**Background**
Adults who have lost the left hand below the elbow need a powered replacement for daily work at home and in light jobs. The product is a left myoelectric hand and forearm for a small adult: a motor-driven hand on an adjustable wrist and a fitted socket, commanded by two skin electrodes. The wearer's right hand is sound. Clinics order about 200 a year.

**Goals**
- Tripod pinch, key grip, power grip and hook grip. Each finger stops by itself on an uneven object.
- Pinch 35 N in the tripod and 20 N in the key grip.
- Close fully within 1.2 s.
- Grip and lift a 2 kg object, and hang 45 kg from the closed fingers at rest.
- Set the hand at least 35° forward or back of the forearm. It stays there under load.
- Keep a grip without drawing current.
- Survive daily knocks on open fingers.
- Last 16 hours and 500 grips on a charge.

**Constraints**
- Complete mass 900 g. Supply 7.4 V nominal.
- Palm no wider than 80 mm without the thumb; no more than 185 mm from wrist joint to middle fingertip.
- Clinics stock two items that must be used: a 38 mm quick-disconnect wrist coupling, which turns on a 1.5 N m detent, and electrodes of 27 x 18 x 10 mm.
- The reference wearer measures 70 mm across the elbow's condyles, and the limb ends 90 mm below the elbow. The elbow must bend at least 100°. Every limb differs.
- Only the electrodes' contacts may put metal on the skin.
- Sweat, dust and rain splashes; no immersion.
- The maker is a small prosthetics firm with machining, printing, moulding, sheet and laminating work in house. Casting, forging, heat treatment, coating, gears and electronics come from regular suppliers.

# The design

**What the loads ask**

The hook load sizes the metal. 45 kg is 440 N. An uneven handle can put it on two fingers, 220 N each. With the wrist bent, that pull can pass 86 mm from the wrist's axis and make 38 N m. The motors see far less, so the hand must hold much more than it can drive. That calls for drives that lock themselves.

**Five motors, and where they fit**

One motor with a differential would be lighter, but the key grip needs the index half open while the other fingers close, which adds clutches. I give each digit its own motor, and each stops at its own current limit.

A gearmotor of 10 mm diameter is 32 mm long. In a first finger segment of 36 mm it leaves 4 mm, and the drive needs 13 mm of stroke. Motors in the forearm would need tendons through a wrist that turns and comes apart. So the four finger motors stand in the palm, and their ends reach 71 mm below the knuckles. The thumb carries its own.

Swinging the thumb between tripod and key grip would take a sixth motor. The wearer has a sound hand, so this is set by hand over 68°, against friction and a ball detent.

**Holding without current**

A spur train would need a brake for 220 N x 18 mm = 4 N m at a loaded finger. A greased 4 x 0.9 mm screw locks itself at a friction of 0.1.

The gearhead gives 0.08 N m. On a mean radius of 1.7 mm, with lead and friction adding to a slope of 0.20, the thrust is about 230 N. Guide and pins leave 200 N. In a pinch the nut moves 9.7 mm per radian of the knuckle, so the torque is 1.9 N m. The fingertip is coupled by a steel bar and turns 1.15 times as far as the knuckle. Its pad travels about 90 mm per radian, so it presses with 21 N. The full stroke is 13 mm; at 900 rpm the screw covers 13.5 mm/s and closes the finger in 0.96 s.

The thumb's nut works on an arm of at least 12.5 mm and gives 2.4 N m. The pad travels at most 86 mm per radian, so it presses with 28 N.

**What gives way first**

At full closure the knuckle's effective lever falls to 4.3 mm. With a handle 18 mm from the pivot, two fingers put 220 x 18 / 4.3 = 920 N on each drive. Each finger's nut therefore pulls through a brass pin with two 2 mm necks, which should shear at about 1,450 N, below the thrust bearing's 1,600 N rating. A cheap pin should break before screw or bearing, but with a tenth between them its necks must be sized on sheared samples.

A knock toward the palm must not reach the screw. The crank pin lies in a curved slot, so the finger can fold by 24°, and a spring brings it back.

**Metal frame, printed skin**

The chassis is milled from 7075 aluminium. Its back is 4.5 mm thick behind the knuckle blocks, and deep ribs run between the motors. I estimate 290 MPa at the hook load against a yield of 435, still to be tested. Knuckle blocks, first segments and thumb frame are milled too, since they hold reamed pivots and bearing seats. Bronze bushes run on 3 mm stainless pins.

At 200 sets a year the covers don't repay injection moulds, and they have double curves, bosses and hollows. They are printed in PA12 powder. The palm's front wall is 3.8 mm thick, 0.9 of it the rubber face, with three rests 0.25 mm off the knuckle blocks, so a squeezed object bears on metal. Grip pads, palm face and thumb boot are moulded in NBR. Flat links are laser-cut and reamed; screws, housings and bushes are turned.

**A wrist that locks**

A friction joint of 12 mm radius would need 38 / (0.012 x 0.2) = 16 kN of clamping. I use a hardened rocker with five notches, 20° apart, and a sprung bar. Pulling a collar toward the elbow frees the tooth after 1.5 of its 2.5 mm. Two O-rings give an estimated 0.3 N m of friction, meant to keep the released hand from dropping, still to be tried. The neck is part of a ball, and a visor inside it follows from half the bend on to close the gap.

**A socket for one limb**

A socket gripping by suction would have little length to seal on with a 90 mm limb. This one closes behind the condyles. Foam pads stand 57 mm apart on two wings, each slit free as a 32 mm wide spring. To pass 70 mm, each side yields 6.5 mm: 3 in the pad and 3.5 in the wing. At an estimated 6 N/mm that takes 21 N a side. Inner and outer sockets are printed, because every wearer's differ. The screw inserts sit in blind holes.

**Power and wires**

Two cells in series give 7.4 V and 2.2 Ah. They lie in the forearm beyond the limb, as the palm is full. Five motors at their 1.25 A limit draw 6.3 A, just under the 6.5 A rating of the board's plug, the weakest piece in the supply. Supply and both electrode signals cross the turning joint on four slip rings, then pass as stranded wires in a braided sleeve through the lock bar and rocker. Each motor's six leads end on one board behind the chassis.

**Building and mending it**

Each finger is built as a unit with its knuckle block and drive, and two screws fix it to the chassis. The board ends short of those screws and stays in place when a finger comes off. Chassis and thumb go on the hand plate, then the wrist, then the covers. The palm cover goes on before the thumb's tip and shells, so a broken shear pin means stripping the thumb first. Cells, cradle and plug are assembled on the bench and come out on two screws once the inner socket is off.

**Check against the brief**

The changes asked for below are not yet in the model that follows. Harness, stronger finger drives, clutches, turning catch, gearheads, the thumb's knock protection, splash protection and mass all hold up its release.

- Grips and self-stopping fingers: met, with five separate drives, each limited to 1.25 A, and the thumb's swing.
- Tripod 35 N: 42 N from two fingers at a friction of 0.1, but 30 N at 0.17. The thumb itself pushes with only 28 N, so it must close first and hold by its locked screw. For 0.17 the gearheads need a ratio a fifth higher: 36 N, and closing in 1.16 s. To be tested with the clutches' drag.
- Key grip 20 N: to be tested; 28 N at a friction of 0.1, but 20 N at 0.17, which leaves no margin without that higher ratio.
- Closing in 1.2 s: met, 0.97 s unloaded for the thumb, which is the slowest.
- Lifting 2 kg: met with the wrist straight, where 20 N at 50 mm makes 1.0 N m on the 1.5 N m detent and the pads need a friction of 20 / (2 x 30) = 0.33, which dry rubber gives. Missed with the wrist bent, forearm level and thumb up: it turns from about 1.3 kg. A catch beside the coupling must lock the turning against 1.5 x 2 / 1.3 = 2.3 N m, at the price of one more thing to release; its room under the collar has still to be worked out.
- Hook load 45 kg: missed for the whole product. Four fingers carry it anywhere on their first segments; two do so up to 28 mm from the pivots, beyond which the pins shear. The socket slips off the elbow at an estimated 70 N, a price of easy donning. Either drops the load. Pins, screws and bearings must be sized together to bear 220 x 36 / 4.3 = 1,840 N, and more, still to be worked out, when the wrist is bent back and the handle pulls on the fingertips too; this may widen the knuckle blocks. A shoulder harness on the outer socket must take the 440 N, proved by a pull test; its anchors and its way past the sprung wings have still to be worked out. The coupling's maker must confirm it for 440 N and 38 N m.
- Wrist angle 35°: met, 40° each way. The lock bar's thin webs reach an estimated 600 MPa against a yield of 880; to be tested.
- Holding without current: missed, as the thread alone can't be relied on. The thread's slope is 0.9 / (3.4 x π) = 0.084, so it locks at a friction of 0.1, but with little margin for slippery grease or vibration. A grip that creeps open drops its load, so each screw needs a no-back clutch, whose room and drag have to be worked out, as the key grip has little force to spare.
- Knocks: to be tested. The fold protects only against blows toward the palm, and the thumb has neither fold nor shear pin. It needs one of them, and the force of blows from other sides has to be worked out.
- 16 hours, 500 grips: 500 x 2 s x 1.8 A is 0.5 Ah, gripping peaks about 0.2 and electronics at 80 mA 1.3, so 2.0 of 2.2 Ah. Cells worn to 80% hold 1.8, so the electronics must get by on 65 mA. To be tested.
- Mass 900 g: missed, about 965 g. Cells, motors and coupling alone weigh nearly 260 g. The forearm's covers are only 1.2 mm thick, since the outer socket backs them all over; at 2.4 mm they would add 35 g. Would the clinics accept what is still over, changes included?
- Supply 7.4 V: met, by two 3.7 V cells in series.
- Size: met as modelled, palm 71 mm wide at any one height, 78 mm over its slant, of 80 allowed, and 165 of 185 mm to the fingertip; to be checked again with wider knuckle blocks and the clutches.
- Stocked coupling and electrodes: met, with a 38 mm bore and two mounts for 27 x 18 x 10 mm.
- Elbow 100°: met, clear to 120°.
- Metal on the skin: met, as the socket's screws end in blind holes.
- Sweat, dust and splashes: to be tested. The pivots are stainless and bronze but have no seals, so they will need cleaning and grease. Water can reach the board and the charging port, which need a coating and a plug.

design.py (build123d, millimetres) builds the pieces and their assembly, and ends with product, the parts list, where each made piece names the folder of its shop programs. Its other words: bodies: what moves as one, the first standing still; joins: how the copies of a body hold; joints: a tree, each at 0 in the pose drawn; stops: copies that meet at the end of a range; loops: pins that close a linkage; couples: gears, screws, belts and cables; followers: pushed along until they touch; springs: their two ends; order: each copy with the way it comes from, and how far; show: about six seconds of the product at work; stands: false if it is held, hung or bolted down; mounted: what a wall, door or bench holds; pushed: stays until it is moved on; slings: cloth or cord fast to two bodies; carries: the load of its use; yearly: how many are made in a year; spec: the ratings, loads, sizes and flows of such a product; drives: what moves each axis; tools: tool points with their payload; harnesses: wires and cables with their ends, holds and runs, cut to length. Part 1 of 4:

FILE: design.py
"""Left myoelectric hand with five motors, on a bending wrist and a below-elbow socket."""
import functools
import math
from bisect import bisect
from itertools import accumulate

from build123d import *


# ---- Main sizes. The hand's frame lies on the wrist's bending axis; the palm faces -y.
SOCKET_LENGTH = 230
WRIST_HEIGHT = 24  # socket face to bending axis
COVERS_TURN, FOREARM_TURN = 20, 27  # the second, of the socket under the covers
PIVOT_D, LINK_PIN_D, AXLE_D, ANCHOR_D = 3, 2, 4, 1.5
TIGHT, FREE = -0.01, 0.03  # stock reamers under and over a bought m6 dowel; it is pressed with retaining compound, and greased where it runs
SINK = 2.24  # a countersunk head, in thread diameters
BOND = 0.1  # glue line under printed pieces
BUSH_D, BUSH_LENGTH, BUSH_FLANGE_D, BUSH_FLANGE = 4.5, 1.9, 6, 0.3
BUSH_PRESS, BUSH_BORE, BUSH_GLUED_D = 0.04, 3.08, 4.7  # the bore closes to 3.05 when the bush is pressed in
SIDE_PLAY, PRINT_PLAY, LEAD_IN = 0.05, 0.25, 0.3
LINK_T, LINK_EYE, LINK_WAIST, LINK_SLOT = 2.5, 2.2, 2.8, 2.7
SEAM_W, SEAM_DEPTH = 0.6, 0.4

# ---- Fingers. Side profiles are (y, z, radius) about the knuckle pivot.
# name: knuckle x, knuckle z, fan, flexion
FINGERS = {"index": (-13, 89.5, -1.5, 8), "middle": (4.2, 91, 1.5, 8), "ring": (21.5, 89.5, 6, 8), "little": (38.7, 86.5, 9.5, 8)}
KNUCKLE_Y = -3
OPEN, TRAVEL = -4, 90
SEGMENT_LENGTH = 36
CRANK_R, CRANK_ANGLE, CRANK_RIM, FOLD = 9, 159, 2.5, 24  # the folding slot
BAR_ROOT_R, BAR_ROOT_ANGLE = 6, 55  # with the next two, turns the tip 1.15 times as far as the knuckle
BAR_TIP_R, BAR_TIP_ANGLE = 5.4, 145
DRIVE_LINK_LENGTH = 13
KNUCKLE_W, KNUCKLE_BACK, KNUCKLE_FRONT = 14, 9.5, -4.5
KNUCKLE_GAP = [(-13.2, 0), (-10, 2), (-5.3, 10)]  # floor z and depth y of each step between the cheeks
KNUCKLE_SCREWS, KNUCKLE_SCREW_DEPTH = [(-5.2, -17), (5.2, -23)], 5.3
KEY_Z, KEY_LENGTH, KEY_W, KEY_H = -18, 8, 3.5, 1.5
CORE_W, SEGMENT_W, CORE_TOP, WEB_Y, SEGMENT_SLOT = 8, 12, 27.5, 3.8, 3.4
RAIL = [(1.2, 12, 2.4), (41.6, 27, -40), (0, SEGMENT_LENGTH, 3.7), (-10.1, 29.5, -8), (27.7, 22, 30)]
PAD_W, PAD_FRONT, PAD_RIBS, PAD_RIB_PITCH = 10.6, -7.7, 7, 1.9
GUARD_PINS = [(-4.9, 21), (-5, 23.8)]  # they bar the notch over the pad
SPRING_D, SPRING_WIRE, SPRING_COILS, SPRING_FREE, SPRING_FITTED = 3.8, 0.45, 8, 13, 9.6
SPRING_WAY, SPRING_BORE, CAP_T, CAP_SPIGOT_D, CAP_SPIGOT = 60, 4, 0.8, 2.8, 2
TIP_BEND, SHORTER = 20, 6  # the little finger's tip is shorter
# rows: z, x from, x to, y from, y to, fullness in front, fullness behind
HUMP_ROWS = [(4, -5.6, 5.6, -11.4, 11.4, 4, 4), (9, -7, 7, -13.4, 13.4, 4.5, 4.5), (16, -6.4, 6.4, -10.8, 10.8, 4, 4), (23, -5.9, 5.9, -8.4, 8.4, 4, 4),
             (30.5, -5.8, 5.8, -7.4, 7.4, 4, 4)]
HUMP_ROOM_D = 18.6
TIP_ROOT = [(4.6, -5.2, 5.2, -5.2, 5, 3, 3), (8, -5.2, 5.2, -5.6, 5.3, 2.8, 2.8)]
TIP_END = [(17, -5, 5, -4.9, 5.2, 2.5, 2.5), (21, -5.4, 5.4, -6, 4.6, 2.5, 2.5), (26, -5.9, 5.9, -8, 2.9, 2.6, 2.4),
           (32, -5.8, 5.8, -10, 0.5, 2.6, 2.3), (35, -5, 5, -10.1, -1.1, 2.4, 2.2), (37, -3.4, 3.4, -9.2, -2.9, 2.2, 2.1),
           (38, -1.2, 1.2, -7.4, -5.2, 2, 2)]
TIP_PAD_SEAT, TIP_GROOVES, INDEX_GROOVES, TIP_GROOVE_PITCH = (-2.8, 21), 5, 3, 2.4
TANG_W, TANG_ROOT, TANG_END, CLEVIS_FLOOR = 4.6, 8.2, (0.4, 17.5, 1.7), 6.3
TIP_SEAM_END = (-1, 4.6)
TIP_SWELL, TIP_SWELL_R, INDEX_FLAT, INDEX_FLAT_LEAN = (-2.1, 9.3), 4.5, (-2.45, 12.5), 9

# ---- Drives, all. A drive's frame lies on the floor of its bore, +z along the screw.
SCREW_Y, NUT_PIN_Y, BEARING_Z = 2.5, -3, -29.2
SCREW_D, SCREW_LEAD, SCREW_LAND, SCREW_LENGTH, THUMB_SCREW_LENGTH = 4, 0.9, 1.6, 23, 21
THRUST_COLLAR_D, THRUST_COLLAR_T, END_PLAY, JOURNAL_TOP, JOURNAL_END, SHAFT_HOLE_FLOOR, CHIP_ROOM = 10, 1.2, 0.1, -1.6, -7, -3.5, 1.2
GUIDE_W, GUIDE_H, NUT_PLAY, NUT_SIDE_PLAY, NUT_TOP, NUT_LENGTH = 7.6, 6, 0.06, 0.15, 3.2, 11
NUT_TONGUE_W, NUT_TONGUE_H, NUT_SLOT_FLOOR = 5.4, 6, -3.1
SHEAR_PIN_D, SHEAR_PIN_LENGTH, SHEAR_PIN_PRESS, SHEAR_NECK_D, SHEAR_NECK_W = 2.5, 5.2, 0.02, 2, 0.5
BEARING_BORE, BEARING_D, BEARING_W, RACE_T = 6, 12, 4.5, 1.3  # thrust ball bearing F6-12M
HOUSING_TOP, HOUSING_SLEEVE, HOUSING_PLAY = -BEARING_W - THRUST_COLLAR_T - END_PLAY, 3, 0.02
PINCH_R, PINCH_Z, PINCH_SEAT, PINCH_RIM, PINCH_GROOVE_W, SLIT_W, SLIT_LENGTH = 6.4, -7.8, 5, 1.8, 2.2, 1.6, 7
MOTOR_D, MOTOR_LENGTH, GEARHEAD_LENGTH, MOTOR_FACE = 10, 24, 8, -9.8
MOTOR_THREAD, MOTOR_PITCH, MOTOR_NOSE, MOTOR_SHAFT_D, MOTOR_SHAFT, MOTOR_FLAT = 7, 0.5, 2.5, 2.5, 6, 1
MOTOR_END = MOTOR_FACE - GEARHEAD_LENGTH - MOTOR_LENGTH
LEAD_OUT = (0, 6.2, MOTOR_END + 3.5)  # where the six leads leave the encoder cap

# ---- Thumb. Its frame lies on the drive's axis, abreast of the base pivot.
SWING_AT, SWING_RANGE = (-14.5, -13, 36), (-12, 56)  # from tripod to key grip; at 0 the thumb faces the index alone
THUMB_REACH, THUMB_CRANK = 12, 12.5  # swing axis to pivot, pivot to drive axis
THUMB_TILT, THUMB_RANGE, THUMB_TIP_TILT = 36, (-15, 36), -24
THUMB_JOINT = (2, 56)
THUMB_LINK_ROOT, THUMB_LINK_TIP, THUMB_LINK_ASIDE = (4.3, 170), (6, 7), 0.6  # radius and angle at each end, and the offset of its waist
FORK_ANGLE, FORK_LENGTH, FORK_GAP, FORK_FLOOR, TRUNNION_D = 185, 18.5, 6.2, -8.2, 3
HUB_D, HUB_BOTTOM, HUB_TOP, LUG_T, LUG_PLAY = 10, -12, 6, 4, 0.2
FRICTION_WASHER_T, DISC_SEAT_Z, DISC_SEAT_Y, DISC_SQUEEZE = 0.5, 5, -4.2, 0.15
SHAFT_HEAD_D, SHAFT_TOP, SHAFT_FLATS, SHAFT_FLATS_H, LOCK_NUT_H = 5.5, 12.5, 4, 2, 2
STOP_R, STOP_PIN_D, STOP_PIN_DEPTH, STOP_RIM, DETENT_Z, DETENT_DEPTH = 6.2, 2.5, 6, 2.6, 2.5, 0.5
REED_AT, MAGNET_AT, REED_HOLE, MAGNET_HOLE, MAGNET_FLOOR = (-0.7, -7), (-4, -7), 3.1, 3.1, 3.9
SPINE_FROM, SPINE_TO = 6.1, 14.2
FRAME_W, FRAME_FRONT, FRAME_FLOOR, FRAME_TAIL, THUMB_BEARING_Z = 15, 7, 6.4, -12.2, 7.4
THUMB_RAIL_R, THUMB_RAIL_GAP, HORN_TOP = 4, 12.2, 9.5
FRAME_BORE, PIN_WAY_D, SHELL_SCREW_DEPTH = 5, 2.5, 4.3
THUMB_NUT_D, THUMB_NUT_H, THUMB_NUT_W, TRUNNION_SPAN = 7, 5, 6, 14.8
SHELL_WALL, SHELL_SCREW, SHELL_TIE, EAR_R, THUMB_TONGUE_W = 1.5, (-6.4, 11.2), (-8.3, 23), 5.5, 11
CUFF_SHOULDER, CUFF_SHOULDER_Z = 0.8, 17.4
THUMB_ROWS = [(7.5, -10.4, 10.4, -10.8, 12.5, 2.9, 2.9), (22, -10.8, 10.8, -11.2, 12.7, 2.7, 2.7), (36, -10.2, 10.2, -10.2, 12.4, 2.7, 2.7),
              (50, -9.6, 9.6, -8.2, 12, 2.9, 2.9), (63, -9.2, 9.2, -6, 11, 3, 3)]
THUMB_TIP_ROWS = [(-6, -9.3, 9.3, -8, 8.5, 3, 3), (2, -9.3, 9.3, -8.3, 8.5, 3, 3), (11, -8.8, 8.8, -7, 7, 3, 3), (20, -8.2, 8.2, -5.2, 5.3, 3.2, 3),
                  (23, -7.4, 7.4, -3.6, 3.8, 3.2, 3), (24, -5.8, 5.8, -1.8, 1.8, 3, 3)]
THUMB_CAP = [(-12, 19, 0), (2.5, 19, 0), (2.5, 10, 0), (12, 10, 0), (12, 30, 0), (-12, 30, 0)]
LENS_Z, LENS_LENGTH, LENS_W, LENS_FLOOR = 32.5, 11, 3, -8
# rows, in the middle of the wall: centre x, y, z, tilt, turn, lean of the top, half width, half height, fullness below;
# then how far the pleat on the palm's side is tucked in, sunk toward the palm, and lifted at its lower end
BOOT_ROWS = [(-13, -4, 43, 0, 12, 0, 11, 23.5, 2.8, 0, 0, 0), (-14, -14, 43.7, 0, 14, 5, 19.8, 27.8, 2.8, 0, 0, 1), (-14, -22.6, 42.3, 1, 7, 5.3, 19.1, 27.4, 2.6, -0.8, 0.2, 0),
             (-14, -24.1, 40.8, 5, 6, 5, 18.4, 26.8, 2.6, 0.9, -0.7, -4), (-14, -25.1, 40.1, 6, 5.5, 4.3, 17.7, 25.4, 2.6, 2.2, 2.7, -2.2),
             (-14, -27, 39.4, 9, 4.5, 3.1, 16.7, 23.8, 3, 2.6, 8, -1), (-14, -28, 38.2, 12, 4, 2.5, 15.9, 22.3, 3.4, 4.4, 8.8, 0.4),
             (-14, -29, 37.6, 15, 3, 0, 15.5, 21.5, 4, 2.4, 1.6, -1.2), (-14.5, -34.3, 35.5, 26, 0, 0, 16.3, 20.7, 2.7, 0, 0, -2),
             (-14.5, -37.8, 38.3, 39, 0, 0, 15.2, 16.7, 2.2, 0.8, 0, 0.5), (-14.5, -41.9, 39.3, 51, 0, 0, 16, 16.6, 2.3, 0, 0, 0),
             (-14.5, -44, 42.5, 54, 0, 0, 14.7, 15.1, 2.3, 0, 0, 0), (-14.5, -45.5, 44.6, 54, 0, 0, 12.4, 13.6, 2.5, 0, 0, 0)]
BOOT_WALL, CUFF_STRETCH, BOOT_LIP, BOOT_RINGS, BOOT_ROOT_RINGS = 1, 0.5, 2.5, 60, 14

# ---- Palm
PALM_ROWS = [(3, -23, 23, -3.8, 3.8, 2.6, 2.6), (8, -28, 27.5, -9.6, 9.6, 2.6, 2.6), (12, -30.5, 32.5, -14.3, 13.8, 2.6, 2.8), (16, -31, 35.5, -18.8, 16.5, 2.6, 3),
             (23, -30.5, 38.2, -22.4, 18.9, 3, 3.5), (32, -29.5, 40.6, -23, 20, 3.6, 4.2), (45, -28, 42.8, -21.8, 20, 4.4, 4.4), (60, -26, 44.6, -20, 19, 5, 4.6),
             (72, -24, 45.9, -18.6, 17.2, 5.5, 4.6), (78, -23, 46.4, -17.9, 15.6, 5.5, 4.5), (81.5, -22.2, 46.6, -17, 13.4, 5.5, 4.5), (83.6, -21.6, 46.3, -14.8, 10.4, 5.5, 4.5)]
PALM_TOP_SLOPE, PALM_WALL, SEAM_Y = 0.06, 1.8, KNUCKLE_Y + KNUCKLE_BACK
NECK_R, NECK_BLEND, NECK_PLAY, COLLAR_MOUTH = 24, 2, 0.35, 0.7
INLAY_DEPTH, FACE_SINK, RIB_W, RIB_H, RIB_BOW = 0.9, 0, 2.5, 0.9, 0.045
BACKING_T, BACKING_Y, BACKING_Z = 2, -10, 18  # added inside the front wall: thickness, rear edge, lower edge
PALM_REST_X, PALM_REST_Z = (3.8, 6.8), (-31, -14)  # on a knuckle block, beside the nut's way
FACE_OUTLINE = [[(-16, 77), (-12, 80.5), (4, 80.8), (23, 79.8), (40, 76.5)], [(40, 76.5), (41, 61), (39.3, 45.5), (35, 32.5), (28, 26), (19, 24.2), (11, 27)],
                [(11, 27), (10, 41), (7.5, 54), (2, 65), (-6, 72.5), (-16, 77)]]
PALM_RIBS = [((-11, 76.8), (-8, 79.3)), ((-6.5, 74.6), (-0.5, 79.5)), ((-2.5, 71.6), (7.5, 79.3)), ((1, 68.4), (15.5, 79)), ((4, 64.6), (24, 78.2)),
             ((6.5, 60.6), (32, 76.8)), ((8.3, 56.4), (38.5, 74.5)), ((9.7, 52), (39.2, 70)), ((10.7, 47.5), (39.5, 65.3)), ((11.3, 43), (39.4, 60.5)),
             ((11.8, 38.3), (39.1, 55.5)), ((12.2, 33.5), (38.5, 50.3)), ((12.8, 28.6), (37.4, 44.8)), ((17.3, 26.4), (35.8, 38.8)), ((23.5, 26.4), (33, 32.6))]
PALM_BEAD = (-14, 73.8), (7.2, 29), 0.18  # round the boot: its ends and its bow
STRIP_Y, STRIP_Z, STRIP_LENGTH, STRIP_W = -1.5, 43, 41, 7
CORNER_SEAM, NECK_SEAM_Z = [(-15.5, 82), (-6, 68.5), (11, 63.5)], 3.5
AERIAL, AERIAL_AT, AERIAL_SOCKET_H = (6.4, 15.4, 0.3), (21, -17, 35), 1.25  # 10 mm from the nearest metal
COVER_SCREWS = [(-24.5, 23), (-22.6, 49.5), (38, 37), (22, 13.6)]
COVER_SCREW_Y, WIRE_EYE, WIRE_EYE_D = 11, (-22.6, 56), 2.5
SWITCH_AT, SWITCH_SIZE, SWITCH_Y, SWITCH_T = (9, 57), (22, 15), 18.2, 0.9

# ---- Chassis and board, all
CHASSIS_T, CHASSIS_BACK, FOOT_Y, FOOT_H, BOARD_BOSS_D = 2.5, SEAM_Y + 4.5, -3.5, 6, 3.6
CHASSIS_RIB_W, MIDDLE_RIB_Y, RIB_KNEE, RIB_RAMP = 2.4, 2.5, -71, (-55, -41)  # heights from the knuckles
RIB_TOE_D, RIB_TOE_Y, RIB_TOE_Z = 5.6, 4.5, (-52, -42.2)
LEAD_WINDOW, LEAD_WINDOW_Z = (6.6, 24), -60.4
CHASSIS_SCREWS, FOOT_X = [(-13.5, 0), (13.5, 0)], (6, 17.5)
WIRE_NOTCH_TOP, GUARD_LENGTH, GUARD_WALL = 16, 7.4, 1
GUARD_EYE, GUARD_EYE_D, GUARD_EYE_Z = (-2.5, 3.7), 2.9, (0.5, 5.5)
MOUNT_SCREWS, MOUNT_HEEL_SCREW = [(-5, -12), (3.5, -12)], (-13.5, -7.2)
ROCKER_SCREWS = [(x, y) for x in (-6.8, 6.8) for y in (-5.2, 5.2)]
BOARD_Y, BOARD_T = CHASSIS_BACK + 0.5, 1
BOARD_OUTLINE = [(-20.5, 33), (33.5, 33), (33.5, 63.5), (-11, 63.5), (-11, 47.5), (-17, 47.5), (-20.5, 44.5)]  # it ends short of the knuckle screws
BOARD_SCREWS = [(x, 44.8) for x in (-8.8, 31)]  # side by side, so that the chassis flexes without bending the board
BOARD_RESTS = [(x, z) for (x, _), z in zip(BOARD_SCREWS, (57.5, 59.7))]
# socket: x, z, turn from facing the wrist. J1 to J4 fingers, J5 thumb, J6 wrist, J7 program switch, J8 aerial
BOARD_SOCKETS = {"J1": (-15.3, 36.3, 0), "J6": (-3.3, 37.7, 0), "J2": (8.7, 36.3, 0), "J3": (18.5, 36.3, 0), "J4": (28.3, 36.3, 0), "J5": (-7.7, 56, 90), "J7": (1, 60.2, 180),
                 "J8": (28.6, 49.6, -90)}

# ---- Wrist
PLATE_D, PLATE_BOTTOM, PLATE_TOP, PLATE_CHAMFER, WIRE_WAY_D, PILOT_H = 38, 6, 9, 1.2, 8, 1.5
BEND_STEP, BEND_RANGE, BEND_STOP, STOP_LAND, NOTCH_R, NOTCH_LEAD_IN = 20, 40, 43, 1.2, 10.5, 0.3
ROCKER_R, ROCKER_W, ROCKER_GAP, ROCKER_ROOF, ROCKER_THREAD_END, PILOT_D = 12, 20, 8.6, 3.5, -0.5, 10
WRIST_AXLE_D, WRIST_AXLE_LENGTH, O_RING_BORE, O_RING_CORD, O_RING_SEAT = 5, 16, 7, 1.5, 1.1
YOKE_D, YOKE_W, YOKE_BOTTOM, YOKE_FLOOR, YOKE_BORE, YOKE_EAR_W, YOKE_EAR_R = 35, 34, -20, -17, 10, 17, 5.5
YOKE_SCREWS = [(x, y) for x in (-5.5, 5.5) for y in (-9.5, 9.5)]
LOCK_W, LOCK_H, LOCK_CORNER, LOCK_LENGTH, LOCK_TRAVEL, LOCK_TOOTH, LOCK_PLAY = 8, 10, 1, 47.5, 2.5, 1.7, 0.1
LOCK_SHOULDER, LOCK_WAIST, LOCK_TAB, LOCK_EYE_D = -12.15, 23.2, (-13.2, -9.2), 4.4
GUIDE_PIN_X, GUIDE_PIN_Z, GUIDE_PIN_LENGTH = 14.2, -19, 16
LOCK_SCREW_X, LOCK_SPRING_X, LOCK_SPRING_SEAT, LOCK_SPRING_SINK = 21.7, 7.8, 4, 0.4
LOCK_SPRING_D, LOCK_SPRING_WIRE, LOCK_SPRING_COILS, LOCK_SPRING_FREE = 3.6, 0.35, 5, 8.5
VISOR_R, VISOR_W, VISOR_WALL, VISOR_EDGES, VISOR_HUB_D, VISOR_PLAY, VISOR_LUG_W = 21.8, 42.2, 1, (-27, 21), 11, 0.3, 6
COLLAR_D, COLLAR_ROOT_D, COLLAR_TOP, COLLAR_H, COLLAR_BLOCKS, COLLAR_GROOVE, COLLAR_LUG = 55, 52.2, -0.5, 19, 22, 2.8, 2
COLLAR_DIMPLE = (4.8, 7.5)
RING_D, RING_TOP, RING_SPIGOT_D, RING_BOTTOM, RING_FLOOR = 49.6, -18.5, 44, -39, -37
RING_GROOVES, RING_GROOVE_W, RING_GROOVE_D = (-30, -35), 2, 42
RING_SCREW_R, RING_SCREW_DEPTH = 17, 5.5
COUPLING_D, SPIGOT_D, SPIGOT_FLANGE_D, BALL_Z, BALL_D, BALLS = 38, 30, 34, -29, 3, 12
COAX_D, COAX_FLANGE_D, COAX_PIN_D, COAX_BOTTOM = 12, 16, 6, -43

# ---- Forearm. A cover's edge is a list of (degrees from the side, z); where no far half is listed it is the same
ARM_TOP_R, ARM_TAPER, COVER_T, SOCKET_WALL, COVER_BEVEL, COVER_ROUND = 26, 0.073, 1.2, 2.6, 0.3, 0.7
FLARE = [(38.3, 44), (39.9, 30), (41.7, 19), (43.5, 0)]
BRIM_SCOOP, BRIM_SCOOP_R, BRIM_ROUND = 14, 42, 1
ELBOW_Z, ELBOW_FLEXION, UPPER_ARM_R, UPPER_ARM_DEPTH, CREASE_WALL, CREASE_ROUND = -5, 120, 33, 32, 2.6, 3  # the elbow's crease lies on +y
SWEEP_EDGE = [(0, 48.5), (20, 47.8), (36, 49.5), (51, 55.5), (65, 65.5), (77, 77), (90, 90), (103, 104.5), (115, 119.5), (127, 134.5), (140, 149.5), (157, 165), (180, 173)]
WINDOW_EDGE = [(0, 211.5), (32, 212.5), (54, 210.5), (71, 205), (84, 196.5), (91, 184.5), (94, 168.5), (93, 153.5), (87, 137), (78, 120.5), (66, 106.5), (50, 93.5), (30, 84.5), (0, 81)]
UPPER_PANEL_EDGE = [(0, 200.5), (30, 202.5), (52, 201), (66, 195.5), (75, 185), (79, 168.5), (78, 153.5), (72, 137.5), (61, 123), (48, 111), (30, 103.5), (0, 102)]
WINDOW_FAR_EDGE = [(23, 205), (39, 191), (47, 172), (47, 150), (39, 123), (24, 96), (12, 84.5)]
UPPER_PANEL_FAR_EDGE = [(16, 194), (27, 183), (32, 168), (32, 150), (25, 127), (13, 107)]
LOWER_PANEL_EDGE = [(0, 152.5), (16, 150), (27, 141.5), (37, 130), (49, 116), (60, 102), (67, 90.5), (69, 79), (65, 68.5), (59, 59.5), (46, 53), (27, 49), (0, 47.5)]
# rows of the limb: z, half width over the condyles, half depth, fullness, wall at the sides
LIMB_ROWS = [(-42, 35.5, 33, 2.6, 4), (-35, 34, 33, 2.6, 5), (-28, 34, 33, 2.6, 5), (-19, 34.3, 32.5, 2.5, 4.7), (-10, 35, 32, 2.4, 4), (0, 35, 31.5, 2.3, 4), (19, 32, 29, 2.3, 5.4),
             (34, 27.6, 26, 2.6, 6.2), (46, 24.6, 23.6, 3, 3.4), (61, 22.2, 21, 3, 2), (76, 19.8, 18, 3, 2), (82, 15.5, 14, 2.4, 1.6), (85, 9, 8, 2, 0.7), (86, 3, 3, 2, 0.2)]
LINER_WALL, WING_LENGTH, WING_W, WING_ROOT, WING_SLIT = 2, 40, 32, 30, 3
WING_PAD, WING_PAD_Z, WING_GAP = (8, 24, 15), -26, 57
LINER_SCREW_PLACES = [(-40, 42.65, 9), (220, 42.65, 9), (45, 38.5, 42), (135, 38.5, 42)]  # angle, radius, z
ELECTRODE, ELECTRODE_CORNER, ELECTRODE_EDGE, ELECTRODE_R, ELECTRODE_Z, ELECTRODE_LEAN, ELECTRODE_PROUD = (27, 18, 10), 4, 2.5, 21.4, 61, 9, 0.8
MOUNT_H, MOUNT_RIM, MOUNT_WEB, MOUNT_WEB_T, MOUNT_GRIP = 2.6, 1, 1.2, 0.6, 0.3  # the electrodes' rubber mounts
CELL, CELL_Z, CRADLE_WALL, CELL_PLAY = (95, 32, 7), 106, 1.6, 0.3
KEEPER_SCREW_X, KEEPER_W, KEEPER_T = 22, 5, 2
CRADLE_W, CRADLE_FLANGE, CRADLE_SCREW_X, CRADLE_BOSS = 49, 4, 28, (7, 9)
MODULE, MODULE_FACE, MODULE_Z, MODULE_ASIDE = (46, 22, 6), (24, 11), 76, -5
MODULE_STANDOFF, MODULE_SCREW_Y, MODULE_THREAD = 2, 15.5, 4
CELL_SOCKETS, SUPPLY_SOCKET, SENSOR_SOCKET = [(x, -21.5) for x in (-6.4, 6.4)], (0, -21.5), (0, -11.5)

# ---- The thumb's disc springs and detent, as sold
DISC_SPRING_OD, DISC_SPRING_ID, DISC_SPRING_T, DISC_SPRING_L0, DISC_SPRING_H0 = 8, 4.2, 0.4, 0.6, 0.2
BALL_PLUNGER_D = 4  # thread, M
BALL_PLUNGER_L = 9  # body length, without the nose
BALL_PLUNGER_NOSE = 2.5  # ball diameter
BALL_PLUNGER_S = 0.8  # stroke; the nose stands out as far
BALL_PLUNGER_SLOT = 0.6  # screwdriver slot's width; 0 with a hexagon socket
BALL_PLUNGER_HEX = 0  # hexagon socket across flats; 0 with a slot
BALL_PLUNGER_DEEP = 0.7  # depth of the slot or socket

LOW = (Align.CENTER, Align.CENTER, Align.MIN)
HIGH = (Align.CENTER, Align.CENTER, Align.MAX)
CUT = Mode.SUBTRACT


# ---------------------------------------------------------------- linkages
def polar(r, angle, about=(0, 0)):
    return about[0] + r * math.cos(math.radians(angle)), about[1] + r * math.sin(math.radians(angle))


def heading(a, b):
    return math.degrees(math.atan2(b[1] - a[1], b[0] - a[0]))


def turned(p, angle):
    return polar(math.hypot(*p), heading((0, 0), p) + angle)


def link_place(a, b):
    """Origin on pin a and +z toward pin b, both given as (y, z)."""
    return Pos(0, *a) * Rot(heading(a, b) - 90, 0, 0)


def side_of(place, p=(0, 0)):
    spot = (place * Pos(0, *p)).position
    return spot.Y, spot.Z


BAR_ROOT, BAR_TIP, CRANK_PIN = polar(BAR_ROOT_R, BAR_ROOT_ANGLE), polar(BAR_TIP_R, BAR_TIP_ANGLE), polar(CRANK_R, CRANK_ANGLE)
BAR_LENGTH = round(math.dist(BAR_ROOT, turned((BAR_TIP[0], BAR_TIP[1] + SEGMENT_LENGTH), OPEN)), 1)


def finger_pose(flexion):
    """Where each link of a finger lies, in its knuckle's frame."""
    joint, crank = polar(SEGMENT_LENGTH, 90 + flexion), turned(CRANK_PIN, flexion)
    span = math.dist(joint, BAR_ROOT)
    lug = heading(joint, BAR_ROOT) - math.degrees(math.acos((span**2 + BAR_TIP_R**2 - BAR_LENGTH**2) / (2 * span * BAR_TIP_R)))
    nut_z = crank[1] - math.sqrt(DRIVE_LINK_LENGTH**2 - (crank[0] - NUT_PIN_Y) ** 2)
    return {"knuckle": Location(), "drive": Pos(0, SCREW_Y, BEARING_Z), "segment": Rot(flexion, 0, 0), "tip": Pos(0, *joint) * Rot(lug - BAR_TIP_ANGLE, 0, 0),
            "bar": link_place(BAR_ROOT, polar(BAR_TIP_R, lug, joint)), "link": link_place((NUT_PIN_Y, nut_z), crank), "nut": Pos(0, SCREW_Y, nut_z)}


NUT_OPEN = side_of(finger_pose(OPEN)["nut"])[1]
NUT_STOP = (SCREW_Y + SCREW_D / 2 + 0.3, NUT_OPEN + NUT_TOP + LINK_PIN_D / 2)
SPRING_SEAT = link_place(CRANK_PIN, polar(1, SPRING_WAY, CRANK_PIN)) * Pos(0, 0, LINK_EYE + CAP_T)
SPRING_ANCHOR = side_of(SPRING_SEAT, (0, SPRING_FITTED + ANCHOR_D / 2))
THUMB_PIVOT = (THUMB_CRANK, 0)
THUMB_LINK_PINS = polar(*THUMB_LINK_ROOT, THUMB_PIVOT), polar(*THUMB_LINK_TIP, THUMB_JOINT)
BRACKET_PIVOT = (-THUMB_REACH, 0)
BRACKET_LINK_PIN = polar(THUMB_LINK_ROOT[0], THUMB_LINK_ROOT[1] + THUMB_TILT, BRACKET_PIVOT)
THUMB_TIP_PIN = polar(THUMB_LINK_TIP[0], THUMB_LINK_TIP[1] - THUMB_TIP_TILT)
BUSH_ROOM = 2 * (BUSH_FLANGE + SIDE_PLAY)
TONGUE_W, KNUCKLE_GAP_W = CORE_W - BUSH_ROOM, CORE_W + BUSH_ROOM

BRIM = Pos(0, 0, WING_LENGTH)
HAND = BRIM * Pos(0, 0, SOCKET_LENGTH + WRIST_HEIGHT)
COVERS, FOREARM = BRIM * Rot(0, 0, COVERS_TURN), BRIM * Rot(0, 0, FOREARM_TURN)
KNUCKLES = [Pos(x, KNUCKLE_Y, z) * Rot(0, fan, 0) for x, z, fan, _ in FINGERS.values()]
THUMB_IN_HAND = Pos(SWING_AT) * Pos(0, *BRACKET_PIVOT) * Rot(THUMB_TILT, 0, 0) * Pos(0, -THUMB_CRANK, 0)


def thumb_nut_z(angle):
    """Where the bracket's fork holds the thumb's nut on its screw."""
    return -THUMB_CRANK * math.tan(math.radians(FORK_ANGLE - 180 + angle))


def arm_r(z, under=0.0):
    """Radius of the forearm's covers at a height, or of a surface that far under them."""
    return ARM_TOP_R + ARM_TAPER * (SOCKET_LENGTH - z) - under


SOCKET_OUT, SOCKET_IN = COVER_T + BOND, COVER_T + BOND + SOCKET_WALL
MODULE_SEAT = Pos(0, arm_r(MODULE_Z, SOCKET_IN + MODULE_STANDOFF), MODULE_Z) * Rot(math.degrees(math.atan(ARM_TAPER)) - 90, 0, 0)
LINER_SCREWS = [Rot(0, 0, a) * Pos(r, 0, z) * Rot(0, 84, 0) for a, r, z in LINER_SCREW_PLACES]
UPPER_ARM = Pos(0, 0, ELBOW_Z) * Rot(ELBOW_FLEXION - 180, 0, 0) * Pos(0, UPPER_ARM_R - UPPER_ARM_DEPTH, 0)
WING_PAD_SEATS = [Rot(0, 0, a) * Pos((WING_GAP + WING_PAD[0]) / 2, 0, WING_PAD_Z) for a in (0, 180)]
MODULE_SCREWS = [MODULE_SEAT * Pos(0, way * MODULE_SCREW_Y, MODULE_STANDOFF + SOCKET_WALL) for way in (1, -1)]
ELECTRODE_SEATS = [Rot(0, 0, a) * Pos(ELECTRODE_R, 0, ELECTRODE_Z) * Rot(0, 90 - ELECTRODE_LEAN, 0) for a in (0, 180)]
PLUG_Z = SOCKET_LENGTH + WRIST_HEIGHT + COAX_BOTTOM
RING_SCREWS = [polar(RING_SCREW_R, a) for a in range(45, 360, 90)]


# ---------------------------------------------------------------- sketch and feature helpers
class Contour(BaseSketchObject):
    """The outline that a belt takes anticlockwise round circles (u, v, radius): 0 is a corner, a negative radius a hollow."""

    def __init__(self, *circles, mode=Mode.ADD):
        ways = [heading(a, b) - math.degrees(math.asin(max(-1, min(1, (b[2] - a[2]) / math.dist(a[:2], b[:2]))))) - 90
                for a, b in zip(circles, circles[1:] + circles[:1])]
        edges = []
        for circle, following, come, go in zip(circles, circles[1:] + circles[:1], ways[-1:] + ways, ways):
            r = circle[2]
            sweep_angle = (go - come) % 360 if r > 0 else -((come - go) % 360)
            if r:
                edges.append(Edge.make_three_point_arc(*(polar(r, come + k * sweep_angle, circle) for k in (0, 0.5, 1))))
            start, end = polar(r, go, circle), polar(following[2], go, following)
            if math.dist(start, end) > 1e-4:
                edges.append(Edge.make_line(start, end))
        super().__init__(Face(Wire.combine(edges, tol=1e-4)[0]), mode=mode)


class Curved(BaseSketchObject):
    """A face bounded by splines through runs of points, closed by a straight line where they leave it open."""

    def __init__(self, *runs, mode=Mode.ADD):
        edges = [Edge.make_spline([Vector(p) for p in run]) for run in runs]
        if runs[-1][-1] != runs[0][0]:
            edges.append(Edge.make_line(runs[-1][-1], runs[0][0]))
        super().__init__(Face(Wire(edges)), mode=mode)


def front(y):
    """The sketch plane (x, z) at y; it extrudes toward the palm."""
    return Plane.XZ.offset(-y)


def cross_hole(at, d, length=60):
    with Locations((0, *at)):
        Cylinder(d / 2, length, rotation=(0, 90, 0), mode=CUT)


def lead_in(d, *mouths):
    """Chamfers a bore where a pin, bush or pilot enters; each mouth's +z points out of it."""
    with Locations(*mouths):
        Cone(d / 2 - 0.1, d / 2 + LEAD_IN, LEAD_IN + 0.1, align=HIGH, mode=CUT)


def both_sides(place, width, at=(0, 0)):
    return [place * Pos(way * width / 2, *at) * Rot(0, way * 90, 0) for way in (1, -1)]


def pin_hole(at, d, width):
    cross_hole(at, d)
    lead_in(d, *both_sides(Location(), width, at))


def sunk_hole(thread_d, depth=None):
    CounterSinkHole(thread_d / 2 + 0.1, SINK * thread_d / 2, depth, 90)


def block(x, y, z, mode=Mode.ADD):
    """A box between two values on each axis; one number is a width about 0."""
    spans = [s if isinstance(s, tuple) else (-s / 2, s / 2) for s in (x, y, z)]
    with Locations(tuple(sum(s) / 2 for s in spans)):
        Box(*(abs(b - a) for a, b in spans), mode=mode)


def round_bar(d, z0, z1, at=(0, 0), mode=Mode.ADD):
    with Locations((*at, (z0 + z1) / 2)):
        Cylinder(d / 2, abs(z1 - z0), mode=mode)


def rims(part, d, *heights):
    """The circular edges of that diameter at those heights."""
    return [e for e in part.edges().filter_by(GeomType.CIRCLE) if abs(e.radius - d / 2) < 1e-4 and any(abs(e.arc_center.Z - z) < 1e-4 for z in heights)]


# ---------------------------------------------------------------- sculpted bodies
def even(rows, count):
    """Rows at even steps, on curves that pass through the given ones and never overshoot them."""
    steps = [max(abs(v - u) for u, v in zip(a, b)) ** 0.6 for a, b in zip(rows, rows[1:])]
    rates = [[(v - u) / h for u, v in zip(a, b)] for a, b, h in zip(rows, rows[1:], steps)]
    slopes = [rates[0], *([2 * p * q / (p + q) if p * q > 0 else 0 for p, q in zip(a, b)] for a, b in zip(rates, rates[1:])), rates[-1]]
    out = []
    for i in range(count):
        s, k = i * sum(steps) / (count - 1), 0
        while k < len(steps) - 1 and s > steps[k]:
            s, k = s - steps[k], k + 1
        t, h = s / steps[k], steps[k]
        out.append([(1 + 2 * t) * (1 - t) ** 2 * a + t * (1 - t) ** 2 * h * p + t * t * (3 - 2 * t) * b + t * t * (t - 1) * h * q
                    for a, b, p, q in zip(rows[k], rows[k + 1], slopes[k], slopes[k + 1])])
    return out


def ring(x0, x1, y0, y1, n_front, n_back, mid, count):
    """Points (x, y) at even steps round a section that is widest at y = mid; fullness 2 is an ellipse, 6 nearly square."""
    points = []
    for way, depth, n in ((1, y1 - mid, n_back), (-1, y0 - mid, n_front)):
        turns = [k * math.pi / 200 for k in range(201)]
        reach = [(abs(math.cos(t)) ** n + abs(math.sin(t)) ** n) ** (-1 / n) for t in turns]
        fine = [((x0 + x1) / 2 + way * (x1 - x0) / 2 * r * math.cos(t), mid + depth * r * math.sin(t)) for t, r in zip(turns, reach)]
        run = [0, *accumulate(map(math.dist, fine, fine[1:]))]
        for s in (run[-1] * k / count for k in range(count)):
            i = bisect(run, s) - 1
            points.append(tuple(a + (b - a) * (s - run[i]) / (run[i + 1] - run[i]) for a, b in zip(fine[i], fine[i + 1])))
    return points


def lofted(rings):
    """A smooth solid through rings of points, each ring drawn as two splines."""
    wires = []
    for points in rings:
        half = len(points) // 2
        ways = [(points[k + 1] - points[k - 1]) / 2 for k in (0, half)]
        runs = ((points[:half + 1], ways), (points[half:] + points[:1], ways[::-1]))
        wires.append(Wire([Edge.make_spline(run, ends, parameters=list(range(half + 1)), scale=False) for run, ends in runs]))
    return min(Solid.make_loft(wires), Solid.make_loft(wires[::-1]), key=lambda solid: round(solid.area))  # the one without a twist


def inset(rows, wall):
    """The rows of the surface that lies a wall's thickness further in."""
    out = []
    for k, row in enumerate(rows):
        a, b = rows[max(k - 1, 0)], rows[min(k + 1, len(rows) - 1)]
        out.append((row[0], *(row[i] + wall * math.hypot(1, (b[i] - a[i]) / (b[0] - a[0])) * (1 if i % 2 else -1) for i in range(1, 5)), *row[5:]))
    return out


def limb(rows, count=18):
    return lofted([[Vector(*p, z) for p in ring(*row, (row[2] + row[3]) / 2, 10)] for z, *row in even(rows, count)])


@functools.cache
def tip_skin(shorter=0, wall=0.0):
    (root, *section), *rows = inset(TIP_ROOT + [(z - shorter, *rest) for z, *rest in TIP_END], wall)
    return limb([(root - wall, *section), *rows])


@functools.cache
def thumb_skin(wall=0.0):
    rows = inset(THUMB_ROWS, wall)
    return limb([(rows[0][0] - wall, *rows[0][1:]), *rows[1:-1], (rows[-1][0] + wall, *rows[-1][1:])], 9)


@functools.cache
def palm_skin(wall=0.0):
    """The palm, or a surface that far inside it. Its top falls toward the little finger."""
    rows = inset(PALM_ROWS[:-2], wall)
    rows += [(z - wall * down, x0 + wall, x1 - wall, y0 + wall * inward, y1 - wall * inward, *fullness)
             for (z, x0, x1, y0, y1, *fullness), down, inward in zip(PALM_ROWS[-2:], (0.55, 1), (0.85, 0.4))]
    fall = lambda z: PALM_TOP_SLOPE * (z / PALM_ROWS[-1][0]) ** 3
    return lofted([[Vector(x, y, z - fall(z) * (x - FINGERS["middle"][0])) for x, y in ring(*row, 0, 20)] for z, *row in even(rows, 24)])


@functools.cache
def boot_rings():
    """The planes of the boot's sections, and rings of points in the middle of its wall."""
    planes, rings = [], []
    share = lambda side: math.sin(math.pi / 2 * max(0, side + 0.3) / 1.3) ** 2  # the pleat dies out toward the top and the bottom
    for x, y, z, tilt, turn, lean, a, b, n, tuck, sunk, lift in even(BOOT_ROWS, BOOT_RINGS):
        planes.append(Plane(Pos(x, y, z) * Rot(0, 0, -turn) * Rot(90 - tilt, 0, 0)))
        rings.append([planes[-1].from_local_coords((u - lean * max(0, v / b) ** 2 - tuck * share(u / a), v - lift * share(u / a) * min(0, v / b), -sunk * share(u / a) ** 3))
                      for u, v in ring(-a, a, -b, b, n, 2.1, 0, 12)])
    for _ in range(3):  # rounds the crests
        rings[1:-1] = [[(p + q * 2 + r) / 4 for p, q, r in zip(*three)] for three in zip(rings, rings[1:], rings[2:])]
    return planes, rings


@functools.cache
def boot_skin(wall=0.0, count=BOOT_RINGS):
    """The boot with its folds, from inside the palm to the cuff or to an earlier ring, or the room in it."""
    planes, rings = boot_rings()
    inside = [[point - (points[(i + 1) % len(points)] - points[i - 1]).cross(after[i] - before[i]).normalized() * (wall - BOOT_WALL / 2) for i, point in enumerate(points)]
              for before, points, after in zip(rings[:1] + rings, rings, rings[1:] + rings[-1:])]
    for end, way in ((0, 0.8), (count - 1, -1 if count == BOOT_RINGS else 0)):  # the ends stay flat
        inside[end] = [point.project_to_plane(planes[end].offset(way * wall)) for point in inside[end]]
    return lofted(inside[:count])


# ---------------------------------------------------------------- fingers
def pinch_place(floor_z, way, y=0):
    """Under the head of the M2 screw that draws a drive's seat shut and lies in the housing's groove."""
    return Pos(PINCH_SEAT, y - PINCH_R, floor_z - way * PINCH_Z) * Rot(0, 90, 0)


def drive_seat(floor_z, way, y=0):
    """Bore 12 H7 for thrust bearing and drive housing, slit at its mouth."""
    mouth = floor_z - way * MOTOR_FACE
    round_bar(BEARING_D, floor_z, mouth, (0, y), CUT)
    with BuildSketch(front(y - BEARING_D / 2 + 1)) as slit:
        with Locations((0, mouth)):
            SlotOverall(2 * SLIT_LENGTH, SLIT_W, rotation=90)
    extrude(slit.sketch, 5, mode=CUT)
    with Locations(pinch_place(floor_z, way, y)):
        Cylinder(1, 30, mode=CUT)
        Cylinder(1.1, PINCH_SEAT, align=HIGH, mode=CUT)
        Cylinder(2.1, 5, align=LOW, mode=CUT)


def make_knuckle_block():
    """The hollow under its lugs lays the shear pin bare when the finger is open, for a punch"""
    bottom, lug = BEARING_Z + MOTOR_FACE, SCREW_Y - PINCH_R - PINCH_RIM
    with BuildPart() as knuckle:
        with BuildSketch(Plane.YZ):
            Contour((lug, bottom, 0), (KNUCKLE_BACK, bottom, 0), (KNUCKLE_BACK - 8, -2.5, 8), (*BAR_ROOT, 2.7), (-2.6, 7.9, -4), (-5.6, 0, 3.8),
                    (NUT_PIN_Y - 1.6, NUT_OPEN, -3.2), (KNUCKLE_FRONT, NUT_OPEN - 3.5, 0), (KNUCKLE_FRONT - 3.2, bottom + 7.2, -3.2), (lug, bottom + 4.4, 0))
        extrude(amount=KNUCKLE_W / 2, both=True)
        with BuildSketch(front(KNUCKLE_BACK)):
            with Locations((0, KEY_Z)):
                SlotOverall(KEY_LENGTH - SIDE_PLAY, KEY_W - SIDE_PLAY, rotation=90)
        extrude(amount=-KEY_H)
        for floor, depth in KNUCKLE_GAP:
            with BuildSketch(front(depth)):
                with Locations((0, floor + 15)):
                    RectangleRounded(KNUCKLE_GAP_W, 30, 2.6)
            extrude(amount=25, mode=CUT)
        with BuildSketch(front(SCREW_Y)):  # way for the nut's tongue
            with Locations((0, BEARING_Z + 13)):
                RectangleRounded(NUT_TONGUE_W + 0.2, 20, 1.6)
        extrude(amount=8, mode=CUT)
        block(GUIDE_W, (SCREW_Y - GUIDE_H / 2, SCREW_Y + GUIDE_H / 2), (BEARING_Z, 0), CUT)  # flat guide for the nut, greased
        drive_seat(BEARING_Z, -1, SCREW_Y)
        pin_hole((0, 0), PIVOT_D + TIGHT, KNUCKLE_W)
        for place in (BAR_ROOT, NUT_STOP):
            pin_hole(place, LINK_PIN_D + TIGHT, KNUCKLE_W)
        with BuildSketch(front(KNUCKLE_BACK)):
            with Locations(KNUCKLE_SCREWS):
                Circle(1)
        extrude(amount=KNUCKLE_SCREW_DEPTH, mode=CUT)
    return knuckle.part


def segment_core():
    """Side profile of the first segment: pivot boss, opening stop, web and crank."""
    with BuildSketch(Plane.YZ) as core:
        Contour((0, 0, 3.6), (*polar(BAR_ROOT_R, BAR_ROOT_ANGLE - 1), -1.6), (2, 9.6, 1.6), (5.2, 12.4, -1.6), (4.3, 15.2, 1), (4.3, CORE_TOP - 1, 1),
                (-5.2, CORE_TOP - 1.8, 1.8), (-10.2, 21, -4), (-9.2, 11.3, -3), (0, 0, CRANK_R + CRANK_RIM), (*CRANK_PIN, CRANK_RIM))
    return core.sketch


def make_first_segment():
    with BuildPart() as segment:
        with BuildSketch(Plane.YZ):
            Contour(*RAIL)
        extrude(amount=SEGMENT_W / 2, both=True)
        block(CORE_W, 30, (0, 50), CUT)
        extrude(segment_core(), CORE_W / 2, both=True)
        block(SEGMENT_SLOT, (-15, WEB_Y), (-10, 40), CUT)
        with BuildSketch(Plane.YZ):  # the crank pin runs up this slot when the finger is knocked shut
            SlotArc(Edge.make_circle(CRANK_R, start_angle=CRANK_ANGLE - FOLD, end_angle=CRANK_ANGLE), LINK_PIN_D + SIDE_PLAY)
        extrude(amount=CORE_W, both=True, mode=CUT)
        pin_hole((0, 0), BUSH_D, CORE_W)
        pin_hole((0, SEGMENT_LENGTH), PIVOT_D + TIGHT, SEGMENT_W)
        with Locations(SPRING_SEAT * Pos(0, 0, SPRING_FITTED + 0.3)):  # this bore grooves both cheeks, and so keeps the return spring
            Cylinder(SPRING_BORE / 2, 20, align=HIGH, mode=CUT)
        cross_hole(SPRING_ANCHOR, ANCHOR_D)
        for place in GUARD_PINS:
            cross_hole(place, LINK_PIN_D)
    return segment.part


def rail_room():
    with BuildSketch(Plane.YZ) as room:
        Contour(*((y, z, r + 0.2) for y, z, r in RAIL))
    return room.sketch


def make_segment_cover():
    """Back of the first segment; its hump hoods the knuckle."""
    with BuildPart() as cover:
        add(limb(HUMP_ROWS, 12))
        block(20, (-15, 0), (0, 40), CUT)
        block(20, (-1, WEB_Y), (0, 12.5), CUT)
        block(CORE_W + 2 * BOND, (-1, 5.3 + BOND), (0, 40), CUT)
        cross_hole((0, 0), HUMP_ROOM_D)
        extrude(rail_room(), SEGMENT_W, both=True, mode=CUT)
    return cover.part


def make_segment_pad():
    lip = CRANK_R + CRANK_RIM + 1.2
    with BuildPart() as pad:
        with BuildSketch(Plane.YZ):
            Contour((-1.2, 10.2, 0), (0, CORE_TOP, 0), (-6.4, CORE_TOP - 1.5, 1.5), (PAD_FRONT - 6, 21.5, -6), (PAD_FRONT - 8, 13.6, -8), (*polar(lip - 0.6, 147), 0.6),
                    (*polar(10, 148), 0), (*polar(10.4, 122), 0))
        extrude(amount=PAD_W / 2, both=True)
        with BuildSketch(front(0)):
            Contour((3.3, 7.8, 2), (3.3, 17.5, 2), (8.8, 23.5, -4), (4.8, 30, 0), (-4.8, 30, 0), (-8.8, 23.5, -4), (-3.3, 17.5, 2), (-3.3, 7.8, 2))
            with Locations((0, CORE_TOP)):
                SlotOverall(15, 3.4, rotation=90, mode=CUT)
        extrude(amount=15, both=True, mode=Mode.INTERSECT)
        crests = [min(hit.Y for hit, _ in pad.part.find_intersection_points(Axis((0, 0, 7.6 + k * PAD_RIB_PITCH), (0, -1, 0)))) for k in range(PAD_RIBS)]
        for k, y in enumerate(crests):
            cross_hole((y - 0.1, 7.6 + k * PAD_RIB_PITCH), 1)
        extrude(segment_core(), CORE_W / 2, both=True, mode=CUT)
        block(CORE_W, (-5.5, 1), (12, 30), CUT)
        with Locations(SPRING_SEAT):  # room for the return spring
            Box(SEGMENT_SLOT, SPRING_BORE, SPRING_FITTED, align=LOW, mode=CUT)
        extrude(rail_room(), SEGMENT_W, both=True, mode=CUT)
    return pad.part


def tip_pad_seat(shorter=0):
    """The pad's flat back: +z toward the fingertip, the pad on -y."""
    return Pos(0, TIP_PAD_SEAT[0], TIP_PAD_SEAT[1] - shorter) * Rot(TIP_BEND, 0, 0)

def tip_core_blank(play=0.0):
    """The clevis of the middle joint with its tang, or the room for them."""
    with BuildPart() as blank:
        with BuildSketch(Plane.YZ):
            Contour(*((y, z, r + play) for y, z, r in ((0, 0, 3.7), TANG_END, (-4.8, 7.4, -1.7), (*BAR_TIP, 2.6))))
        extrude(amount=TONGUE_W / 2 + play, both=True)
        for way in (1, -1):
            block((way * (TANG_W / 2 + play), way * CORE_W), 20, (TANG_ROOT + play, 30), CUT)
    return blank.part


def make_tip_core():
    """It takes the bar's pull in place of the nylon: 300 N at the rated load, and 1040 N, 130 MPa on the pin's holes, when the shear pin breaks"""
    with BuildPart() as core:
        add(tip_core_blank())
        block(LINK_SLOT, 20, (-6, CLEVIS_FLOOR), CUT)
        pin_hole((0, 0), BUSH_D, TONGUE_W)
        pin_hole(BAR_TIP, LINK_PIN_D + TIGHT, TONGUE_W)
    return core.part


def make_fingertip(shorter=0):
    with BuildPart() as seams:  # down each side, from the pad to the joint
        with BuildSketch(Plane.YZ):
            Contour((*side_of(tip_pad_seat(shorter)), SEAM_W / 2), (*TIP_SEAM_END, SEAM_W / 2))
        extrude(amount=SEGMENT_W, both=True)
        add(tip_skin(shorter, SEAM_DEPTH), mode=CUT)
    with BuildPart() as tip:
        add(tip_skin(shorter))
        add(seams.part, mode=CUT)
        with Locations((0, *TIP_SWELL)):  # the swell over the joint
            Sphere(TIP_SWELL_R, rotation=(0, 0, 90))
        with Locations(tip_pad_seat(shorter)):
            Box(20, 10, 30, align=(Align.CENTER, Align.MAX, Align.MIN), mode=CUT)
        add(tip_core_blank(BOND), mode=CUT)
    return tip.part


def make_short_fingertip():
    return make_fingertip(SHORTER)


def make_tip_pad(grooves=TIP_GROOVES):
    with BuildPart() as pad:
        add(tip_skin().moved(tip_pad_seat().inverse()))
        block(20, (-10, 0), (0, 30), Mode.INTERSECT)
        for k in range(grooves):
            cross_hole((-3.1, 1.6 + k * TIP_GROOVE_PITCH), 1.1)
    return pad.part


def make_index_pad():
    """Its end is a smooth round flat, which meets the thumb in the pinch."""
    with BuildPart() as pad:
        add(make_tip_pad(INDEX_GROOVES))
        with Locations(Pos(0, *INDEX_FLAT) * Rot(-INDEX_FLAT_LEAN, 0, 0)):
            Box(20, 5, 20, align=(Align.CENTER, Align.MAX, Align.CENTER), mode=CUT)
    return pad.part


def link_outline(length, aside=0):
    """A flat link: two eyes and a waist that may be set aside, its first pin on the origin and the second up the sketch."""
    right, left, neck = aside + LINK_WAIST / 2 + 3, aside - LINK_WAIST / 2 - 3, 3.2 + aside
    return [(0, 0, LINK_EYE), (right, neck, -3), (right, length - neck, -3), (0, length, LINK_EYE), (left, length - neck, -3), (left, neck, -3)]


def flat_link(outline, holes):
    with BuildPart() as link:
        with BuildSketch(Plane.YZ):
            Contour(*outline)
        extrude(amount=LINK_T / 2, both=True)
        for at, d in holes:
            cross_hole(at, d)
    return link.part


THUMB_LINK_LENGTH = math.dist(*THUMB_LINK_PINS)
BAR_HOLES = [((0, 0), LINK_PIN_D + FREE), ((0, BAR_LENGTH), LINK_PIN_D + FREE)]
DRIVE_LINK_HOLES = [((0, 0), SHEAR_PIN_D + FREE), ((0, DRIVE_LINK_LENGTH), LINK_PIN_D + TIGHT)]
THUMB_LINK_HOLES = [((0, 0), LINK_PIN_D + FREE), ((0, THUMB_LINK_LENGTH), LINK_PIN_D + FREE)]


def make_coupling_bar():
    return flat_link(link_outline(BAR_LENGTH), BAR_HOLES)


def make_drive_link():
    return flat_link(link_outline(DRIVE_LINK_LENGTH), DRIVE_LINK_HOLES)


def make_thumb_link():
    return flat_link(link_outline(THUMB_LINK_LENGTH, THUMB_LINK_ASIDE), THUMB_LINK_HOLES)


def make_bush():
    """Its flange lies between the two links, so that it cannot work out"""
    with BuildPart() as bush:
        round_bar(BUSH_D + BUSH_PRESS, -BUSH_LENGTH, 0)
        chamfer(bush.edges().sort_by(Axis.Z)[0], LEAD_IN)
        round_bar(BUSH_FLANGE_D, 0, BUSH_FLANGE)
        round_bar(BUSH_BORE, -5, 5, mode=CUT)
    return bush.part


def make_spring(d, wire, length):
    with BuildPart() as spring:
        round_bar(d, 0, length)
        round_bar(d - 2 * wire, 0, length, mode=CUT)
    return spring.part


def make_return_spring():
    """It holds the crank pin at its slot's end with 4 N, 36 N mm, at every flexion, and works only when a knock folds the finger."""
    return make_spring(SPRING_D, SPRING_WIRE, SPRING_FITTED)


def make_spring_cap():
    """Seats the return spring on the drive link's eye"""
    with BuildPart() as cap:
        round_bar(SPRING_BORE - 2 * SIDE_PLAY, -CAP_T, 0)
        round_bar(CAP_SPIGOT_D, 0, CAP_SPIGOT)
        chamfer(cap.edges().sort_by(Axis.Z)[-1], LEAD_IN)
    return cap.part


# ---------------------------------------------------------------- drives
def make_drive_nut():
    pin = (NUT_PIN_Y - SCREW_Y, 0)
    with BuildPart() as nut:
        block(GUIDE_W - NUT_SIDE_PLAY, GUIDE_H - NUT_PLAY, (NUT_TOP - NUT_LENGTH, NUT_TOP))
        chamfer(nut.edges().filter_by(Axis.X).group_by(Axis.Z)[0], LEAD_IN)
        with BuildSketch(Plane.YZ):
            Contour((0, NUT_TOP - NUT_TONGUE_H, 0), (0, NUT_TOP, 0), (pin[0], NUT_TOP - LINK_EYE, LINK_EYE), (pin[0], NUT_TOP - NUT_TONGUE_H + LINK_EYE, LINK_EYE))
        extrude(amount=NUT_TONGUE_W / 2, both=True)
        block(LINK_SLOT, (-10, NUT_SLOT_FLOOR), 20, CUT)
        round_bar(SCREW_D, -10, 10, mode=CUT)
        cross_hole(pin, SHEAR_PIN_D - SHEAR_PIN_PRESS)
    return nut.part


SHEAR_NECKS = [(SHEAR_PIN_LENGTH + way * (LINK_T + LINK_SLOT) / 2 - SHEAR_NECK_W) / 2 for way in (1, -1)]


def make_shear_pin():
    """It bears 900 N when two closed fingers carry the whole hook load, and its necks shear at about 1450 N, under the thrust bearing's rating"""
    with BuildPart() as pin:
        round_bar(SHEAR_PIN_D, 0, SHEAR_PIN_LENGTH)
        chamfer(pin.edges().sort_by(Axis.Z)[-1], LEAD_IN / 2)
        for z in SHEAR_NECKS:
            round_bar(SHEAR_PIN_D, z, z + SHEAR_NECK_W, mode=CUT)
            round_bar(SHEAR_NECK_D, z, z + SHEAR_NECK_W)
    return pin.part


def make_lead_screw(collar=-BEARING_W, length=SCREW_LENGTH):
    """Its collar alone places it, between thrust bearing and housing; the motor's D shaft floats in its end. The thread runs in MoS2 grease."""
    with BuildPart() as screw:
        round_bar(SCREW_D, JOURNAL_TOP, length)
        chamfer(screw.edges().sort_by(Axis.Z)[-1], 0.6)
        round_bar(BEARING_BORE, JOURNAL_END, max(JOURNAL_TOP, collar))
        round_bar(THRUST_COLLAR_D, collar - THRUST_COLLAR_T, collar)
        with BuildSketch(Plane.XY.offset(JOURNAL_END)):
            Circle((MOTOR_SHAFT_D + FREE) / 2)
            split(bisect_by=Plane.YZ.offset(MOTOR_FLAT + FREE / 2), keep=Keep.BOTTOM)
        extrude(amount=SHAFT_HOLE_FLOOR - JOURNAL_END, mode=CUT)
        round_bar(2 * MOTOR_FLAT, SHAFT_HOLE_FLOOR, SHAFT_HOLE_FLOOR + CHIP_ROOM, mode=CUT)
    return screw.part


def make_thumb_screw():
    """The thumb grips by pushing its nut, so the bearing lies on the motor's side of the collar."""
    return make_lead_screw(-END_PLAY, THUMB_SCREW_LENGTH)


PINCH_GROOVE_D = 2 * PINCH_R - PINCH_GROOVE_W


def make_drive_housing():
    """With the motor screwed home in it, it is turned in its seat until the leads point the right way, and then clamped. Its face takes the light thrust of opening."""
    end = MOTOR_FACE - HOUSING_SLEEVE
    with BuildPart() as housing:
        round_bar(BEARING_D - HOUSING_PLAY, end, HOUSING_TOP)
        chamfer(housing.edges().sort_by(Axis.Z)[-1], LEAD_IN)
        round_bar(BEARING_D, PINCH_Z - PINCH_GROOVE_W / 2, PINCH_Z + PINCH_GROOVE_W / 2, mode=CUT)
        round_bar(PINCH_GROOVE_D, end, HOUSING_TOP)
        round_bar(MOTOR_THREAD, end, 0, mode=CUT)
        round_bar(MOTOR_D, end, MOTOR_FACE, mode=CUT)  # motor seat 10 H8
        chamfer(rims(housing, MOTOR_D, end), LEAD_IN)
    return housing.part


def make_gearmotor():
    with BuildPart() as motor:
        round_bar(MOTOR_D - 0.04, MOTOR_FACE - GEARHEAD_LENGTH, MOTOR_FACE)
        round_bar(MOTOR_D - 0.2, MOTOR_END, MOTOR_FACE)
        round_bar(MOTOR_D, MOTOR_END, LEAD_OUT[2])
        block(4.4, (0, LEAD_OUT[1] + 0.8), (MOTOR_END, LEAD_OUT[2]))
        round_bar(MOTOR_THREAD, MOTOR_FACE, MOTOR_FACE + MOTOR_NOSE)
        round_bar(MOTOR_SHAFT_D + 0.04, MOTOR_FACE - 4, 0, mode=CUT)
    return motor.part


def make_gearmotor_shaft():
    with BuildPart() as shaft:
        round_bar(MOTOR_SHAFT_D - 0.01, MOTOR_FACE - 3.95, MOTOR_FACE + MOTOR_SHAFT)
        block((MOTOR_FLAT, 2), 4, (MOTOR_FACE + MOTOR_NOSE, 0), CUT)
    return shaft.part


# ---------------------------------------------------------------- thumb
*MOUNT_HOLES, MOUNT_HEEL = [(x - SWING_AT[0], y - SWING_AT[1]) for x, y in (*MOUNT_SCREWS, MOUNT_HEEL_SCREW)]
